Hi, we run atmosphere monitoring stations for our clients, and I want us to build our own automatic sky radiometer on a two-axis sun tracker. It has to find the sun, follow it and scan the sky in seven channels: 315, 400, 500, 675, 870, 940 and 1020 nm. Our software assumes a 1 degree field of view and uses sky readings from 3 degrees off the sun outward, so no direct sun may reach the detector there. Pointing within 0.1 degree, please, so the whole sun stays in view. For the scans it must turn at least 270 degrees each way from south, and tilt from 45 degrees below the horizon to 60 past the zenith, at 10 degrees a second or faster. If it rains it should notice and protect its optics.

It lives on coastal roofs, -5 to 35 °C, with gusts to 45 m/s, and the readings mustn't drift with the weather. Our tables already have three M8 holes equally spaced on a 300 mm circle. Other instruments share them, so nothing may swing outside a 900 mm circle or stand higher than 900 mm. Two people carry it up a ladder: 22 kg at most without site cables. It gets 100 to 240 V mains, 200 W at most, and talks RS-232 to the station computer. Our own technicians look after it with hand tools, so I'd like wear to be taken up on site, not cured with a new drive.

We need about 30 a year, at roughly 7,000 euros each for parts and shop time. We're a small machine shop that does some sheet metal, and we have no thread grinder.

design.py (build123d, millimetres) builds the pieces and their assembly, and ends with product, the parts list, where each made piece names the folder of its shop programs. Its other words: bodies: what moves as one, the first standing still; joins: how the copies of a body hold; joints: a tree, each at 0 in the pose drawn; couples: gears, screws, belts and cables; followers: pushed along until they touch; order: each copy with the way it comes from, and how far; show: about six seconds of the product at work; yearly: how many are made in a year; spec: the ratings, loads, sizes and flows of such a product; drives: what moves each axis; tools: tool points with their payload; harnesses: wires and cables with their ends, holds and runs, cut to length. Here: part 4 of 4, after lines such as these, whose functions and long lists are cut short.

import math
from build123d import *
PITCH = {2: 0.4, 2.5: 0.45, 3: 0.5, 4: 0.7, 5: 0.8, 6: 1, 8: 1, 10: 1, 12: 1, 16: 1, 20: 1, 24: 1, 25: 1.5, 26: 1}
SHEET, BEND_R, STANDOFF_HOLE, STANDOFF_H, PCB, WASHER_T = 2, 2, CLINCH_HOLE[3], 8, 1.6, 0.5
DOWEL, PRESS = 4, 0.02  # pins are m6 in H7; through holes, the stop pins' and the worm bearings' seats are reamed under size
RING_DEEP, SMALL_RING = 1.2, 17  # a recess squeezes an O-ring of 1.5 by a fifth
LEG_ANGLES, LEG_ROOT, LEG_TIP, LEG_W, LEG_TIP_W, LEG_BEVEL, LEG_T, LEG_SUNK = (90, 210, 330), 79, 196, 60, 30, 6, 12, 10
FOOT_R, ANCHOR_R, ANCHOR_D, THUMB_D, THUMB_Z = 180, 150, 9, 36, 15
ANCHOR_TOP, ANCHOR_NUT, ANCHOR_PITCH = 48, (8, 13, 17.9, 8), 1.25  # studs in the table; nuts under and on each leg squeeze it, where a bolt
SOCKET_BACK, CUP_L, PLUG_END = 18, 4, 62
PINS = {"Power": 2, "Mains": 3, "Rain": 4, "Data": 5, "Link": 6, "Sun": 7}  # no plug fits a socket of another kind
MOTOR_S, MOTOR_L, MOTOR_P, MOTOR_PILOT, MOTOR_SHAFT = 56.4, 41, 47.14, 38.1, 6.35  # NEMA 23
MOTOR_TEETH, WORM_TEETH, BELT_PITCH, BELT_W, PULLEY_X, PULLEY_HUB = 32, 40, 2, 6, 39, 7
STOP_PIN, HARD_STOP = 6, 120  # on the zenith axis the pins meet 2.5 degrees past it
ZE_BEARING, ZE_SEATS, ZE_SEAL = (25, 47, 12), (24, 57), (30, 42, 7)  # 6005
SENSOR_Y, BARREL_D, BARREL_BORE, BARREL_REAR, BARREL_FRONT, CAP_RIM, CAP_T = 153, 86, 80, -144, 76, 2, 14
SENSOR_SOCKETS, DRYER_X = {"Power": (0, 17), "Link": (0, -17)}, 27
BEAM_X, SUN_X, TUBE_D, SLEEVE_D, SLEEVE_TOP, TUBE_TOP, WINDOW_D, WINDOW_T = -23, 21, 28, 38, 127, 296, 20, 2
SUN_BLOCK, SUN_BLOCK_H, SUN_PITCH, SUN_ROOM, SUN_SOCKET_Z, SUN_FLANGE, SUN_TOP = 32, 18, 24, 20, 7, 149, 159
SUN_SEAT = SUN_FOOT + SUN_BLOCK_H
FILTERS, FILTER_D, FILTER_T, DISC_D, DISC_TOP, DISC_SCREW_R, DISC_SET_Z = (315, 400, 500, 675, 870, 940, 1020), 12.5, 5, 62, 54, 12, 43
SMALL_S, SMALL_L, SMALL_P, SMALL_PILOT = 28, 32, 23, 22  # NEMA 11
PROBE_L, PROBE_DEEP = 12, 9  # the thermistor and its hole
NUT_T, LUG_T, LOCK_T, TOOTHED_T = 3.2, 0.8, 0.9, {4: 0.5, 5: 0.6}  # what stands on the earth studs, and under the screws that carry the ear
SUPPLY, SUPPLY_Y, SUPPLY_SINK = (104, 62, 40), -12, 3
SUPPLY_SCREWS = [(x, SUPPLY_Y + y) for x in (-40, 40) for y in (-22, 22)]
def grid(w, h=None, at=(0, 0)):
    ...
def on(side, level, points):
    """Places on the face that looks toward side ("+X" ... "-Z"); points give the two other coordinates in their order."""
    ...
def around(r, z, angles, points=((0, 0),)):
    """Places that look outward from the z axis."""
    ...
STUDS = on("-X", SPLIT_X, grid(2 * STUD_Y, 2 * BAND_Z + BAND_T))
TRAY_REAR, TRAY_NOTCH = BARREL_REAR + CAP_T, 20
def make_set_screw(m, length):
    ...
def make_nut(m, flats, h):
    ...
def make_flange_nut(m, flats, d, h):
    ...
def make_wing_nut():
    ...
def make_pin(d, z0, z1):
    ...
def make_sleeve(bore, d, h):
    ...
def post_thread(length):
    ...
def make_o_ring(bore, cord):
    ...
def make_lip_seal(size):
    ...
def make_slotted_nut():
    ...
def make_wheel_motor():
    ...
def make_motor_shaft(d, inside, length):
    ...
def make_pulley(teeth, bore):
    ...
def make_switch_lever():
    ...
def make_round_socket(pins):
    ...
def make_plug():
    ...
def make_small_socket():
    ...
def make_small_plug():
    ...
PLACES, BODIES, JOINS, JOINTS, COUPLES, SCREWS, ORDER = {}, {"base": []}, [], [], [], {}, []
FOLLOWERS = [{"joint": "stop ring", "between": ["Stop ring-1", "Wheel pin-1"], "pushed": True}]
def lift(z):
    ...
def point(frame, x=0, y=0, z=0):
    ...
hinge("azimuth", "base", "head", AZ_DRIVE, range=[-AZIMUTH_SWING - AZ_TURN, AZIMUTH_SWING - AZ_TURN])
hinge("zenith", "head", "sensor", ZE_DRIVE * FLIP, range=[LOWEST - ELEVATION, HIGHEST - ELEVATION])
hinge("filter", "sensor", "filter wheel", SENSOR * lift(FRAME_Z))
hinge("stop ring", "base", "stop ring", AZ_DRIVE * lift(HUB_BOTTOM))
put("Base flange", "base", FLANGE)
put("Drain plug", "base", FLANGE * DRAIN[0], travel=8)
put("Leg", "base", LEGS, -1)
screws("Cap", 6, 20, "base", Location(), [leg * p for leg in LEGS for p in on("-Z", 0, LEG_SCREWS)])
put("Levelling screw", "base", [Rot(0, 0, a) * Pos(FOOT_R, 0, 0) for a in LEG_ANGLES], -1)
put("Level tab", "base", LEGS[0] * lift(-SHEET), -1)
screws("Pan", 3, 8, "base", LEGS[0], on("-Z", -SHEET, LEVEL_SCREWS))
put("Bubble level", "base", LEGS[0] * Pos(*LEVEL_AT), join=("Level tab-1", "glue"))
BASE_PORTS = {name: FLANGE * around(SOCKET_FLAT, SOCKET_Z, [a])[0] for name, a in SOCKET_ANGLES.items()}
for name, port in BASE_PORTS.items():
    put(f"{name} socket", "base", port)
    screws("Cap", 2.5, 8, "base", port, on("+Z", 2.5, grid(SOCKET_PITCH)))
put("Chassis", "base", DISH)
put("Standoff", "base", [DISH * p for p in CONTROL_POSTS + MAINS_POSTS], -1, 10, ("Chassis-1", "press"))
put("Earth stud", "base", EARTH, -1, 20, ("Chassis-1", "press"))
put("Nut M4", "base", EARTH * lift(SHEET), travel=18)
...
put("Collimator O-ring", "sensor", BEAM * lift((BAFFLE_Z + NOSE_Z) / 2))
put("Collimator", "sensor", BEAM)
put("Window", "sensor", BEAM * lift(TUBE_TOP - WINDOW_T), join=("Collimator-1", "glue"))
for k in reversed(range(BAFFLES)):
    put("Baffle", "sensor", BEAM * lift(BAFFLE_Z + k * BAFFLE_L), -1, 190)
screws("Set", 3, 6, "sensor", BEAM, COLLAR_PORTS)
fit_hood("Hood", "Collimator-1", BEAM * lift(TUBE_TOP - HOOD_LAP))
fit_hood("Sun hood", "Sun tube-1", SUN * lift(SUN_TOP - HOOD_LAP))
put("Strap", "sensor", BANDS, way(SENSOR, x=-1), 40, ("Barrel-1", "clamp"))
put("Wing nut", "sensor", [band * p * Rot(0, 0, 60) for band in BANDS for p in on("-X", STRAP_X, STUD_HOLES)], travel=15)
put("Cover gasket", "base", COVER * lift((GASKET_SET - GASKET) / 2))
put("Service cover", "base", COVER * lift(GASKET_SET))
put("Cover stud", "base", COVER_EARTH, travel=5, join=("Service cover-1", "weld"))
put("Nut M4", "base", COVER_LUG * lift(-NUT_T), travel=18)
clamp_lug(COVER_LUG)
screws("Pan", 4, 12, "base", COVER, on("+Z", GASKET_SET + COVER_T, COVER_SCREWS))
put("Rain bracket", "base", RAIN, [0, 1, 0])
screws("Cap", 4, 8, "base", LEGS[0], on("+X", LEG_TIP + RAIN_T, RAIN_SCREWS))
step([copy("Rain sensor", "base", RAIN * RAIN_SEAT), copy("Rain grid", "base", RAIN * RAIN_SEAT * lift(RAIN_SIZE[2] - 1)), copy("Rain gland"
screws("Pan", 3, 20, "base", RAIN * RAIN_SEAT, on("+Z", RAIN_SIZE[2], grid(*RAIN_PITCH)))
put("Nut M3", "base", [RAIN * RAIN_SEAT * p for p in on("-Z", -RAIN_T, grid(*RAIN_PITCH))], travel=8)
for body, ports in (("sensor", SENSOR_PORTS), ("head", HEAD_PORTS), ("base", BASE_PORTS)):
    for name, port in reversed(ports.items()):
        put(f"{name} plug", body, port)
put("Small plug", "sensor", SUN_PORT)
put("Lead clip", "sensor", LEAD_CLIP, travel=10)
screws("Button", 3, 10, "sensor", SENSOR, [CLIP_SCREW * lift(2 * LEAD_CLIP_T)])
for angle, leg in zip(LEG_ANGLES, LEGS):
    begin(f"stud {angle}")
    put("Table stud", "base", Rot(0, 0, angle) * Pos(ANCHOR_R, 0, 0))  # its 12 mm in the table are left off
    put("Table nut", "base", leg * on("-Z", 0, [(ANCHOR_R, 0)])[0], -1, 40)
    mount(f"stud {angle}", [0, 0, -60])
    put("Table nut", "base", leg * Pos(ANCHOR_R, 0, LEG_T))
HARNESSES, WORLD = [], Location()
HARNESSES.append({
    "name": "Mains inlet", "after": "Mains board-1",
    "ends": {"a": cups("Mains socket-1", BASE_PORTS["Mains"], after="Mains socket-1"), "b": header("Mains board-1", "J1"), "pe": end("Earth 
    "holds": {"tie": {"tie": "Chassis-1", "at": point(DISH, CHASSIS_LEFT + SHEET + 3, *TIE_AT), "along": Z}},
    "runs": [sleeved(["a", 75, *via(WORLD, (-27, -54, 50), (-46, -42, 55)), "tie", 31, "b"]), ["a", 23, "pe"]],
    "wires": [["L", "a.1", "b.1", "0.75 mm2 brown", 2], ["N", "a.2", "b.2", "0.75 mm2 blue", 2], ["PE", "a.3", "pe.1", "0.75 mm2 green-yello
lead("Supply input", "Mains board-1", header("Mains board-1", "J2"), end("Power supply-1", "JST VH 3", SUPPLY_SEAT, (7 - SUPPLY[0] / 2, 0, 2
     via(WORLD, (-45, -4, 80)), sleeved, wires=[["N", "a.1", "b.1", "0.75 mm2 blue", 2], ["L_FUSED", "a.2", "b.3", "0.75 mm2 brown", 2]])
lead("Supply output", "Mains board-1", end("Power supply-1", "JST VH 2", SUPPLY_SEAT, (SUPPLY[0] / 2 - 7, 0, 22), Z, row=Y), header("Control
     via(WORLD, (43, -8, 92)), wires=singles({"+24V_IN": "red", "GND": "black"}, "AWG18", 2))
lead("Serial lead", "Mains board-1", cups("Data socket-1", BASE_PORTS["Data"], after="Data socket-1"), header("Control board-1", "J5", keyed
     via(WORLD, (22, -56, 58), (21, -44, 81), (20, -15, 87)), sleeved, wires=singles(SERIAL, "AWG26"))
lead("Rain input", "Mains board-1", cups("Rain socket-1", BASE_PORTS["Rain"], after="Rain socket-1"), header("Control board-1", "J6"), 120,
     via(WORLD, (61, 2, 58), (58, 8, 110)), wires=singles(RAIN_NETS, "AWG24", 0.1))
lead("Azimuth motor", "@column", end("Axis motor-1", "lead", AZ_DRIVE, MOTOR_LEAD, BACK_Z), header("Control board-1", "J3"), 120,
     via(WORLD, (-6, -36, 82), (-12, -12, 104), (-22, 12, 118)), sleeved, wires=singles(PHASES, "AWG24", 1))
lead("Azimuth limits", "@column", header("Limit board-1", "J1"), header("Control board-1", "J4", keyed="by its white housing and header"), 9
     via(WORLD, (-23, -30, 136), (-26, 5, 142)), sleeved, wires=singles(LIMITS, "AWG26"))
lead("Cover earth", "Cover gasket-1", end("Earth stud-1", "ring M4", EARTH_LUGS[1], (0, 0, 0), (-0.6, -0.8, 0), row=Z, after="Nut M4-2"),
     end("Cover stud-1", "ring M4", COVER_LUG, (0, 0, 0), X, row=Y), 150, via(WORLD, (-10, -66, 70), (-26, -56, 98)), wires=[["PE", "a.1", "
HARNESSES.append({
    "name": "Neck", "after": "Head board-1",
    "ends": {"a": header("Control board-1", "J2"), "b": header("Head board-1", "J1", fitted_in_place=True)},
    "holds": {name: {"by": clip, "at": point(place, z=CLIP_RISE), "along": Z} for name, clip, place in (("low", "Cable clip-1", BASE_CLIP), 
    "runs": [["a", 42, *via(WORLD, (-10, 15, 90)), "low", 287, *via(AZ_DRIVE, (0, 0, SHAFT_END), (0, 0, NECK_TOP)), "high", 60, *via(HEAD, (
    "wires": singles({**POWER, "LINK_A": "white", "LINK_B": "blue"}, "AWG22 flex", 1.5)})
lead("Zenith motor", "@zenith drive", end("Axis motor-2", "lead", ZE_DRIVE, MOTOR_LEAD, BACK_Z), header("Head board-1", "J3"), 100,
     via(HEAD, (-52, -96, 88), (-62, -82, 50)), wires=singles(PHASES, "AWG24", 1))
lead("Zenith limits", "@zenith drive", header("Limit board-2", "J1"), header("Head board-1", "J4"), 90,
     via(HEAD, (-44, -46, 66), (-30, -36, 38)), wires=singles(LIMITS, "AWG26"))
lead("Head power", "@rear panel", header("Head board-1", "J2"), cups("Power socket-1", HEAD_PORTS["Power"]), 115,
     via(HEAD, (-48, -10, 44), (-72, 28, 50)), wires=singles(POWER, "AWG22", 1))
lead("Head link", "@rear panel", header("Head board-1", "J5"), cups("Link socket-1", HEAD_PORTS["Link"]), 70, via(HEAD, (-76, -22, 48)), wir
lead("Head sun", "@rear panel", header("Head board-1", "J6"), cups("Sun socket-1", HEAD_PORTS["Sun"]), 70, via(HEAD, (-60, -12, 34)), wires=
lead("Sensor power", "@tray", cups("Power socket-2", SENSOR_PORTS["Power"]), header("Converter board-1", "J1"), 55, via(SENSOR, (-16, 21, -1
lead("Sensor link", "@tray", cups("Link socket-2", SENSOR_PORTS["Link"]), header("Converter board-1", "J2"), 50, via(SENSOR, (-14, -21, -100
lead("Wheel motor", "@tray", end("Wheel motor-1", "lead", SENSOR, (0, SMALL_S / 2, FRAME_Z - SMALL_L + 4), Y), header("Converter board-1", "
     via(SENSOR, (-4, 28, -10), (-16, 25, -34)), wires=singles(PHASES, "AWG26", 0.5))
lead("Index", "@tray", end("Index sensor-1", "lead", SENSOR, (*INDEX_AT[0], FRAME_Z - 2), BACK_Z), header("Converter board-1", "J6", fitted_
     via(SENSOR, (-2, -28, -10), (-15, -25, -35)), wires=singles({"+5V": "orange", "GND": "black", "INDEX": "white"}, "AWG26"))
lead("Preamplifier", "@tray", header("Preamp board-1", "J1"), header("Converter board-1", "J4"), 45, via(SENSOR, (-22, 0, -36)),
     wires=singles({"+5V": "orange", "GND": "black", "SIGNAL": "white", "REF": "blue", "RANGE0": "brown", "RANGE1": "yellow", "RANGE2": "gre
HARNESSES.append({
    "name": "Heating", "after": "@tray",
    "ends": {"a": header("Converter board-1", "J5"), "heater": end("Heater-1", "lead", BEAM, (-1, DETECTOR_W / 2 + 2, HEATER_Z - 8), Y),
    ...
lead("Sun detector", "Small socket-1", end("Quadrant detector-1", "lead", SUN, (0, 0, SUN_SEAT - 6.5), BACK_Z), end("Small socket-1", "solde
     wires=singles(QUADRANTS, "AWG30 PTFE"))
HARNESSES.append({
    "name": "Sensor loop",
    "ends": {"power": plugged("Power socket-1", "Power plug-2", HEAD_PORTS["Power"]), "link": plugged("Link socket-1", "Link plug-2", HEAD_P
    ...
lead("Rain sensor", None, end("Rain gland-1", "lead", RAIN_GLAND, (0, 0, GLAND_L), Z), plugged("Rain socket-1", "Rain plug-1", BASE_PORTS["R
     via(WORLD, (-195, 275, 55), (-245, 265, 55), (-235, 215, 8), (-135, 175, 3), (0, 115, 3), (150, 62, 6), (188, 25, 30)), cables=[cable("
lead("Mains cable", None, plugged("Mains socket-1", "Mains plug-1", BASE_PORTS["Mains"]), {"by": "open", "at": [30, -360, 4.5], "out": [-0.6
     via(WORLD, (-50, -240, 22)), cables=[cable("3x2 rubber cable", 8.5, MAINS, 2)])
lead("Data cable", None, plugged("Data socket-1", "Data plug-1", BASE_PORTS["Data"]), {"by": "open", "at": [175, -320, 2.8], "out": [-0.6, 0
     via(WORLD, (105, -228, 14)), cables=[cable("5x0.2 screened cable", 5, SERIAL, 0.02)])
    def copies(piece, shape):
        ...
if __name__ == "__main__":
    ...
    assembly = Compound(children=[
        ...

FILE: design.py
        *copies("Set screw M4x5", make_set_screw(4, 5)),  # Set screw M4x5
        *copies("Set screw M5x8", make_set_screw(5, 8)),  # Set screw M5x8
        PLACES["Shaft seal"][0] * make_lip_seal(ZE_SEAL),  # Shaft seal-1
        *copies("Slotted nut", make_slotted_nut()),  # Slotted nut
        *copies("Small O-ring", make_o_ring(SMALL_RING, 1.5)),  # Small O-ring
        PLACES["Small plug"][0] * make_small_plug(),  # Small plug-1
        PLACES["Small socket"][0] * make_small_socket(),  # Small socket-1
        *copies("Socket nut", make_nut(16, 19, 3)),  # Socket nut
        *copies("Standoff", make_sleeve(3, STANDOFF_HOLE, STANDOFF_H)),  # Standoff
        *copies("Stop pin", make_pin(STOP_PIN, 0, 24)),  # Stop pin
        PLACES["Sun block O-ring"][0] * make_o_ring(SUN_ROOM + 1, 1.5),  # Sun block O-ring-1
        PLACES["Sun plug"][0] * make_plug(),  # Sun plug-1
        PLACES["Sun socket"][0] * make_round_socket(PINS["Sun"]),  # Sun socket-1
        *copies("Switch lever", make_switch_lever()),  # Switch lever
        *copies("Table nut", make_flange_nut(*ANCHOR_NUT)),  # Table nut
        *copies("Table stud", make_pin(ANCHOR_NUT[0], 0, ANCHOR_TOP)),  # Table stud
        PLACES["Thermistor"][0] * make_pin(3, 0, PROBE_L),  # Thermistor-1
        *copies("Toothed washer M4", make_sleeve(4.3, 8, TOOTHED_T[4])),  # Toothed washer M4
        *copies("Toothed washer M5", make_sleeve(5.3, 10, TOOTHED_T[5])),  # Toothed washer M5
        PLACES["Wheel motor"][0] * make_wheel_motor(),  # Wheel motor-1
        PLACES["Wheel motor shaft"][0] * make_motor_shaft(5, SMALL_L, 20),  # Wheel motor shaft-1
        *copies("Wheel pin", make_pin(DOWEL, 0, 24)),  # Wheel pin
        *copies("Window", make_pin(WINDOW_D, 0, WINDOW_T)),  # Window
        *copies("Wing nut", make_wing_nut()),  # Wing nut
        *copies("Worm pulley", make_pulley(WORM_TEETH, 8)),  # Worm pulley
    ])


# ======================================================================== product
def thread(male, d, place, depth, pitch=None):
    """A thread that runs from a place down its -z."""
    return {"male": male, "d": d, "pitch": pitch or PITCH[d], "from": point(place), "to": point(place, z=-depth)}


def made(material, finish, *names, **more):
    return {name: {"folder": name.lower().replace(" ", "_"), "material": material, "finish": finish, **more} for name in names}


def bought(what, material, finish, grams, *threads, **more):
    return {"bought": what, "material": material, "finish": finish, "grams": grams, **({"threads": list(threads)} if threads else {}), **more}


BAR, PLATE, WHITE, SILVER, BLACK, STEEL = "aluminium 6061-T6", "aluminium 5052-H32", "white paint", "anodised aluminium", "black anodised", "stainless steel"
RATING = lambda name: "250 V 10 A" if name == "Mains" else "125 V 5 A"
AXIS_MOTOR = "two-phase stepping motor, 56 mm frame, 41 long, 1.8 degrees, 1.4 A, 0.55 N m, with leads"
WHEEL_MOTOR = "two-phase stepping motor, 28 mm frame, 32 long, 1.8 degrees, 0.67 A, 0.06 N m, with leads"
SWITCH, RAIN_UNIT = "subminiature microswitch with leaf lever, angled board pins, 30 V 0.1 A", "rain sensor, heated comb electrode, 24 V 2 W, with lead"
COUPLING = thread(True, 20, lift(15), 10)

product = {
    "name": "Sun-tracking sky radiometer",
    "yearly": 30,
    "pieces": {
        **made("aluminium A356", WHITE, "Housing"),
        **made(BAR, WHITE, "Base flange", "Head floor"),
        **made(PLATE, WHITE, "Service cover", "Head cover", "Front panel", "Rear panel"),
        **made(PLATE, SILVER, "Level tab"),
        **made(PLATE, "aluminium", "Chassis", "Wire bracket", "Tray"),
        **made(PLATE, BLACK, "Hood", "Sun hood"),
        **made(BAR, SILVER, "Rain ring", "Zenith hub", "Strap", "Barrel", "Stop ring", "Hub wall", "End frame"),
        **made(BAR, "aluminium", "Azimuth spacer", "Zenith spacer", "Azimuth sleeve", "Zenith sleeve", "Worm carrier", "Motor plate", "Bearing cap", "Rail", "Zenith block"),
        **made(BAR, BLACK, "Baffle", "Optical frame", "Filter wheel", "Detector block"),
        **made(BAR, SILVER, "Leg", threads=[thread(False, 10, Pos(FOOT_R, 0, LEG_T), LEG_T)]),
        **made(BAR, SILVER, "Cradle", threads=[thread(False, 4, p, 9.5) for p in STUDS]),
        **made(BAR, SILVER, "Front cap", threads=[thread(False, 24, Pos(BEAM_X, 0, BARREL_FRONT), 8)]),
        **made(BAR, SILVER, "Rear cap", threads=[thread(False, 16, Pos(DRYER_X, 0, TRAY_REAR), CAP_T)]),
        **made(BAR, BLACK, "Collar", threads=[thread(True, 24, lift(74), 4.5), thread(False, 26, lift(SLEEVE_TOP), 9.5)]),
        **made(BAR, SILVER, "Collimator", threads=[thread(True, 26, lift(SLEEVE_TOP - 2), 6)]),
        **made(BAR, SILVER, "Sun block", threads=[thread(False, 16, lift(SUN_BLOCK_H), 6)]),
        **made(BAR, SILVER, "Sun tube", threads=[thread(True, 16, lift(SUN_SEAT - 2), 4)]),
        **made(BAR, SILVER, "Desiccant holder", threads=[thread(True, 16, lift(CAP_T), 12), thread(False, 10, lift(CAP_T), 9)]),
        **made("stainless steel 303", STEEL, "Levelling screw", threads=[thread(True, 10, lift(37), 16)]),
        **made("stainless steel 303", STEEL, "Neck", "Neck flange", "Zenith shaft", "Arbor", "Thrust ring", "Sun pivot"),
        **made("stainless steel 304", STEEL, "Stop disc", "Mesh shim", "Rain bracket"),
        **made("alloy steel 42CrMo4", "bright steel", "Worm"),
        **made("phosphor bronze", "bronze", "Worm wheel"),
        **made("rubber EPDM", "grey rubber", "Cover gasket", "Hub gasket"),
        **made("phenolic laminate", "brown plastic", "Thermal break"),
        **made("acetal (POM)", "black plastic", "Stop cam", "Filter retainer"),
        **made("FR4", "green plastic", "Mains board", "Control board", "Head board", "Converter board", "Preamp board", "Limit board"),
        **{name: {"bought": size, "finish": STEEL, "material": "stainless steel A2"} for name, size in {
            **SCREWS, "Nut M2.5": "ISO4032 M2.5", "Nut M3": "ISO4032 M3", "Nut M4": "ISO4032 M4", "Nut M5": "ISO4032 M5", "Wing nut": "DIN315 M4", "Clamp stud": "ISO4026 M4x25",
            "Clinch nut M3": "CLINCH M3", "Clinch nut M4": "CLINCH M4", "Standoff": "STANDOFF M3x8", "Earth stud": "STUD M4x18", "Dowel 4x12": "ISO2338 4x12", "Dowel 4x10": "ISO2338 4x10"}.items()},
        **{name: {"bought": size, "finish": "black rubber", "material": "rubber EPDM"} for name, size in {
            "Flange O-ring": "ORING 160x2", "Front O-ring": "ORING 76.5x2", "Rear O-ring": "ORING 74.5x2", "Small O-ring": "ORING 17x1.5",
            "Sun block O-ring": "ORING 21x1.5", "Collar O-ring": "ORING 25x1.5", "Collimator O-ring": "ORING 22.5x1"}.items()},
        **{f"Bearing {size} {ring}": {"bought": f"BEARING {size}"} for size in (608, 6005) for ring in ("outer", "inner")},
        **{f"Bearing 6008 {ring}": bought("deep groove ball bearing 6008-2RS, 40 x 68 x 15", "bearing steel", "bright steel", grams) for ring, grams in (("outer", 130), ("inner", 65))},
        **{f"Post {h}": bought(f"hexagon standoff M3 x {h}, male and female", "brass", "nickel", round(0.2 * h + 0.3, 1), thread(True, 3, lift(0), 6), thread(False, 3, lift(h), post_thread(h)))
           for h in (5, 10, 25, 40)},
        **{f"{name} socket": bought(f"waterproof round socket with square flange and gasket, {PINS[name]} pins, {RATING(name)}", "PBT-GF30 V0", "black plastic", 18, COUPLING) for name in BASE_PORTS},
        **{f"{name} socket": bought(f"waterproof round panel socket with gasket, {PINS[name]} pins, {RATING(name)}", "PBT-GF30 V0", "black plastic", 18, COUPLING, thread(True, 16, lift(-1), SOCKET_BACK - 1))
           for name in HEAD_PORTS},
        **{f"{name} plug": bought(f"waterproof round cable plug with gland, {pins} pins, {RATING(name)}", "PBT-GF30 V0", "black plastic", 35, thread(False, 20, lift(15), 9))
           for name, pins in PINS.items()},
        "Socket nut": bought("panel nut M16 x 1, 19 across flats", "brass", "nickel", 3, thread(False, 16, lift(3), 3)),
        "Small socket": bought("sealed M8 panel socket, 5 pins, 30 V 1.5 A", "brass", "nickel", 5, thread(True, 8, lift(0), 6), thread(True, 8, lift(10), 7)),
        "Small plug": bought("M8 cable plug, 5 pins, 30 V 1.5 A", "brass", "nickel", 7, thread(False, 8, lift(10), 6)),
        "Neck seal": bought("rotary shaft seal 45 x 70 x 8, type A, fkm", "rubber FKM", "black rubber", 30),
        "Shaft seal": bought("rotary shaft seal 30 x 42 x 7, type A, fkm", "rubber FKM", "black rubber", 9),
        "Panel cord": bought("closed-cell EPDM sponge cord, 3 across, 500 long", "foam", "black rubber", 1.8),
        "Sealing washer": {"bought": "NYLON M3"},
        "Lock washer": bought("spring lock washer M4, DIN 127 B, 4.1 x 7.6 x 0.9", "stainless steel A2", STEEL, 0.2),
        "Toothed washer M4": bought("toothed lock washer M4, DIN 6797 A, 4.3 x 8 x 0.5", "stainless steel A2", STEEL, 0.1),
        "Toothed washer M5": bought("toothed lock washer M5, DIN 6797 A, 5.3 x 10 x 0.6", "stainless steel A2", STEEL, 0.2),
        "Cover stud": bought("weld stud M4 x 12, ISO 13918 PT, AlMg3, for the earth lead", PLATE, "aluminium", 0.4, thread(True, 4, lift(12), 10)),
        "Drain plug": bought("drain plug M8 x 1 with insect gauze, 11 across flats", "PA6", "white plastic", 0.4, thread(True, 8, lift(0), 4)),
        "Index magnet": {"bought": "MAGNET 3x6"},
        "Bearing shim": bought("shim ring 16 x 22 x 0.5, stainless, DIN 988", "stainless steel A2", STEEL, 0.7),
        **{name: bought(f"hardened dowel pin {d} m6 x 24, steel, ISO 8734", "hardened steel, 60 HRC", "ground steel", grams)
           for name, d, grams in (("Wheel pin", DOWEL, 2.4), ("Stop pin", STOP_PIN, 5.3))},
        "Circlip": bought("internal circlip DIN 472 68 x 2.5", "spring steel", "blackened steel", 17, flexible=True),
        "Key": bought("parallel key DIN 6885 A 8 x 7 x 28, stainless", "stainless steel 316", STEEL, 11),

        "Nut washer": bought("support washer 25 x 44 x 2", "stainless steel A2", STEEL, 16),
        "Slotted nut": bought("self-locking slotted nut KM5, M25 x 1.5", "steel", "zinc steel", 30, thread(False, 25, lift(7), 7)),
        "Axis motor": bought(AXIS_MOTOR, "laminated steel", "black paint", 435),
        "Axis motor shaft": bought(AXIS_MOTOR, "stainless steel 303", "ground steel", 15),
        "Wheel motor": bought(WHEEL_MOTOR, "laminated steel", "black paint", 103, *[thread(False, 2.5, p, 4.5) for p in on("+Z", 0, grid(SMALL_P))]),
        "Wheel motor shaft": bought(WHEEL_MOTOR, "stainless steel 303", "ground steel", 7),
        **{name: bought(f"timing pulley GT2, {teeth} teeth, 6 mm belt, bore {bore}", "aluminium", "aluminium", grams,
                        *[thread(False, 4, p, 9 - bore / 2) for p in around(9, PULLEY_HUB / 2, (0, 90))])
           for name, teeth, bore, grams in (("Worm pulley", WORM_TEETH, 8, 15), ("Motor pulley", MOTOR_TEETH, MOTOR_SHAFT, 11))},
        "Belt": bought("timing belt round-tooth 2 mm, 6 wide, endless, 188 long, 94 teeth", "rubber", "black rubber", 1.5, flexible=True),
        "Limit switch": bought(SWITCH, "PBT-GF30", "black plastic", 1.6),
        "Switch lever": bought(SWITCH, "stainless spring steel 301", STEEL, 0.2),
        "Home sensor": bought("slotted photo-interrupter, 5.2 mm slot, board pins, 5 V", "PC", "black plastic", 1),
        "Power supply": bought("enclosed power supply 100-240 V AC to 24 V 200 W, 8.4 A, 104 x 62 x 40, JST VH headers", "aluminium", "aluminium", 320,
                               *[thread(False, 3, p, 5) for p in on("-Z", 0, [(x, y - SUPPLY_Y) for x, y in SUPPLY_SCREWS])]),
        "Cable clip": bought("nylon P-clip 4 mm, 10 wide, M3", "PA6", "white plastic", 0.7),
        "Lead clip": bought("stainless P-clip 5 mm, 8 wide, with rolled edges, M3", "stainless steel 304", STEEL, 0.6),
        "Bubble level": bought("circular bubble level 24 x 12, 10 minutes of arc", "aluminium", "chrome", 12),
        "Table stud": bought("stud M8 x 60, threaded all along", "stainless steel A2", STEEL, 19, thread(True, 8, lift(ANCHOR_TOP), ANCHOR_TOP, ANCHOR_PITCH)),
        "Table nut": bought("hexagon flange nut M8, DIN 6923", "stainless steel A2", STEEL, 7, thread(False, 8, lift(ANCHOR_NUT[3]), ANCHOR_NUT[3], ANCHOR_PITCH)),
        "Rain sensor": bought(RAIN_UNIT, "ASA", "black plastic", 45),
        "Rain grid": bought(RAIN_UNIT, "gold-plated ceramic", "gold", 4),
        "Rain gland": bought(RAIN_UNIT, "PVC", "light grey plastic", 0.5),
        "Lens": bought("plano-convex lens, fused silica, 20 across, f 60", "glass", "clear", 2),
        "Window": bought("optical window, fused silica, 20 x 2", "glass", "clear", 1.4),
        "Filter": bought("interference filter in a metal ring, 12.5 x 5, one each of " + ", ".join(map(str, FILTERS)) + " nm", "glass", "clear", 1.5),
        "Photodiode": bought("silicon photodiode, TO-5, isolated can, quartz window, on a spacer", "steel", "nickel", 1.2),
        "Screening can": bought("board screening can, tinned steel, 26.2 x 26.2 x 11", "steel", "nickel", 2.9),
        "Quadrant detector": bought("four-element silicon photodiode, common anode, TO-5, with leads", "steel", "nickel", 1),
        "Index sensor": bought("omnipolar Hall switch, 5 across, 5 V, open collector, with leads", "PC", "black plastic", 1),
        "Heater": bought("self-limiting PTC heater 24 V 10 W, 80 C, 24 x 16 x 2, with leads", "ceramic", "white plastic", 3),
        "Thermistor": bought("NTC thermistor probe 10 k, 3 x 12, with leads", "stainless steel", STEEL, 0.5),
        "Desiccant": bought("screw-in silica gel cartridge, 14 x 40, M10 x 1", "HDPE", "blue plastic", 6, thread(True, 10, lift(0), 7)),
    },
    "bodies": BODIES,
    "joins": JOINS,
    "joints": JOINTS,
    "couples": COUPLES,
    "followers": FOLLOWERS,
    # Main axes: 125 to 1 at 35% efficiency; the motor runs at 1 A, with 0.2 N m moving and 0.38 at most. The worms lock themselves.
    "drives": [
        {"joint": "azimuth", "by": ["Axis motor-1", "Axis motor shaft-1"], "rated": 8.5, "peak": 16, "speed": 12, "brake": False},
        {"joint": "zenith", "by": ["Axis motor-2", "Axis motor shaft-2"], "rated": 8.5, "peak": 16, "speed": 12, "brake": False},
        {"joint": "filter", "by": ["Wheel motor-1", "Wheel motor shaft-1"], "rated": 0.03, "peak": 0.06, "speed": 180, "brake": False},
    ],
    "tools": [{"on": "Collimator-1", "at": point(BEAM, z=TUBE_TOP), "payload_kg": 0}],  # it carries only its own sensor
    "harnesses": HARNESSES,
    "order": ORDER,
    "show": [
        {"move": {"azimuth": 59, "zenith": -26}, "seconds": 1},  # finds the sun
        {"move": {"filter": 315}, "seconds": 0.8},  # reads each channel
        {"move": {"azimuth": -241}, "seconds": 2},  # scans round the sky at the sun's height
        {"move": {"zenith": 70}, "seconds": 1},  # scans over the zenith
        {"move": {"azimuth": -120, "zenith": -120}, "seconds": 1.4},  # looks down in rain
        {"move": {"azimuth": 0, "zenith": 0, "filter": 360}, "seconds": 1.2},
    ],
    "spec": {"grams": 19500, "volts": 230, "watts": 200, "hot": {"Heater-1": 80}},
}
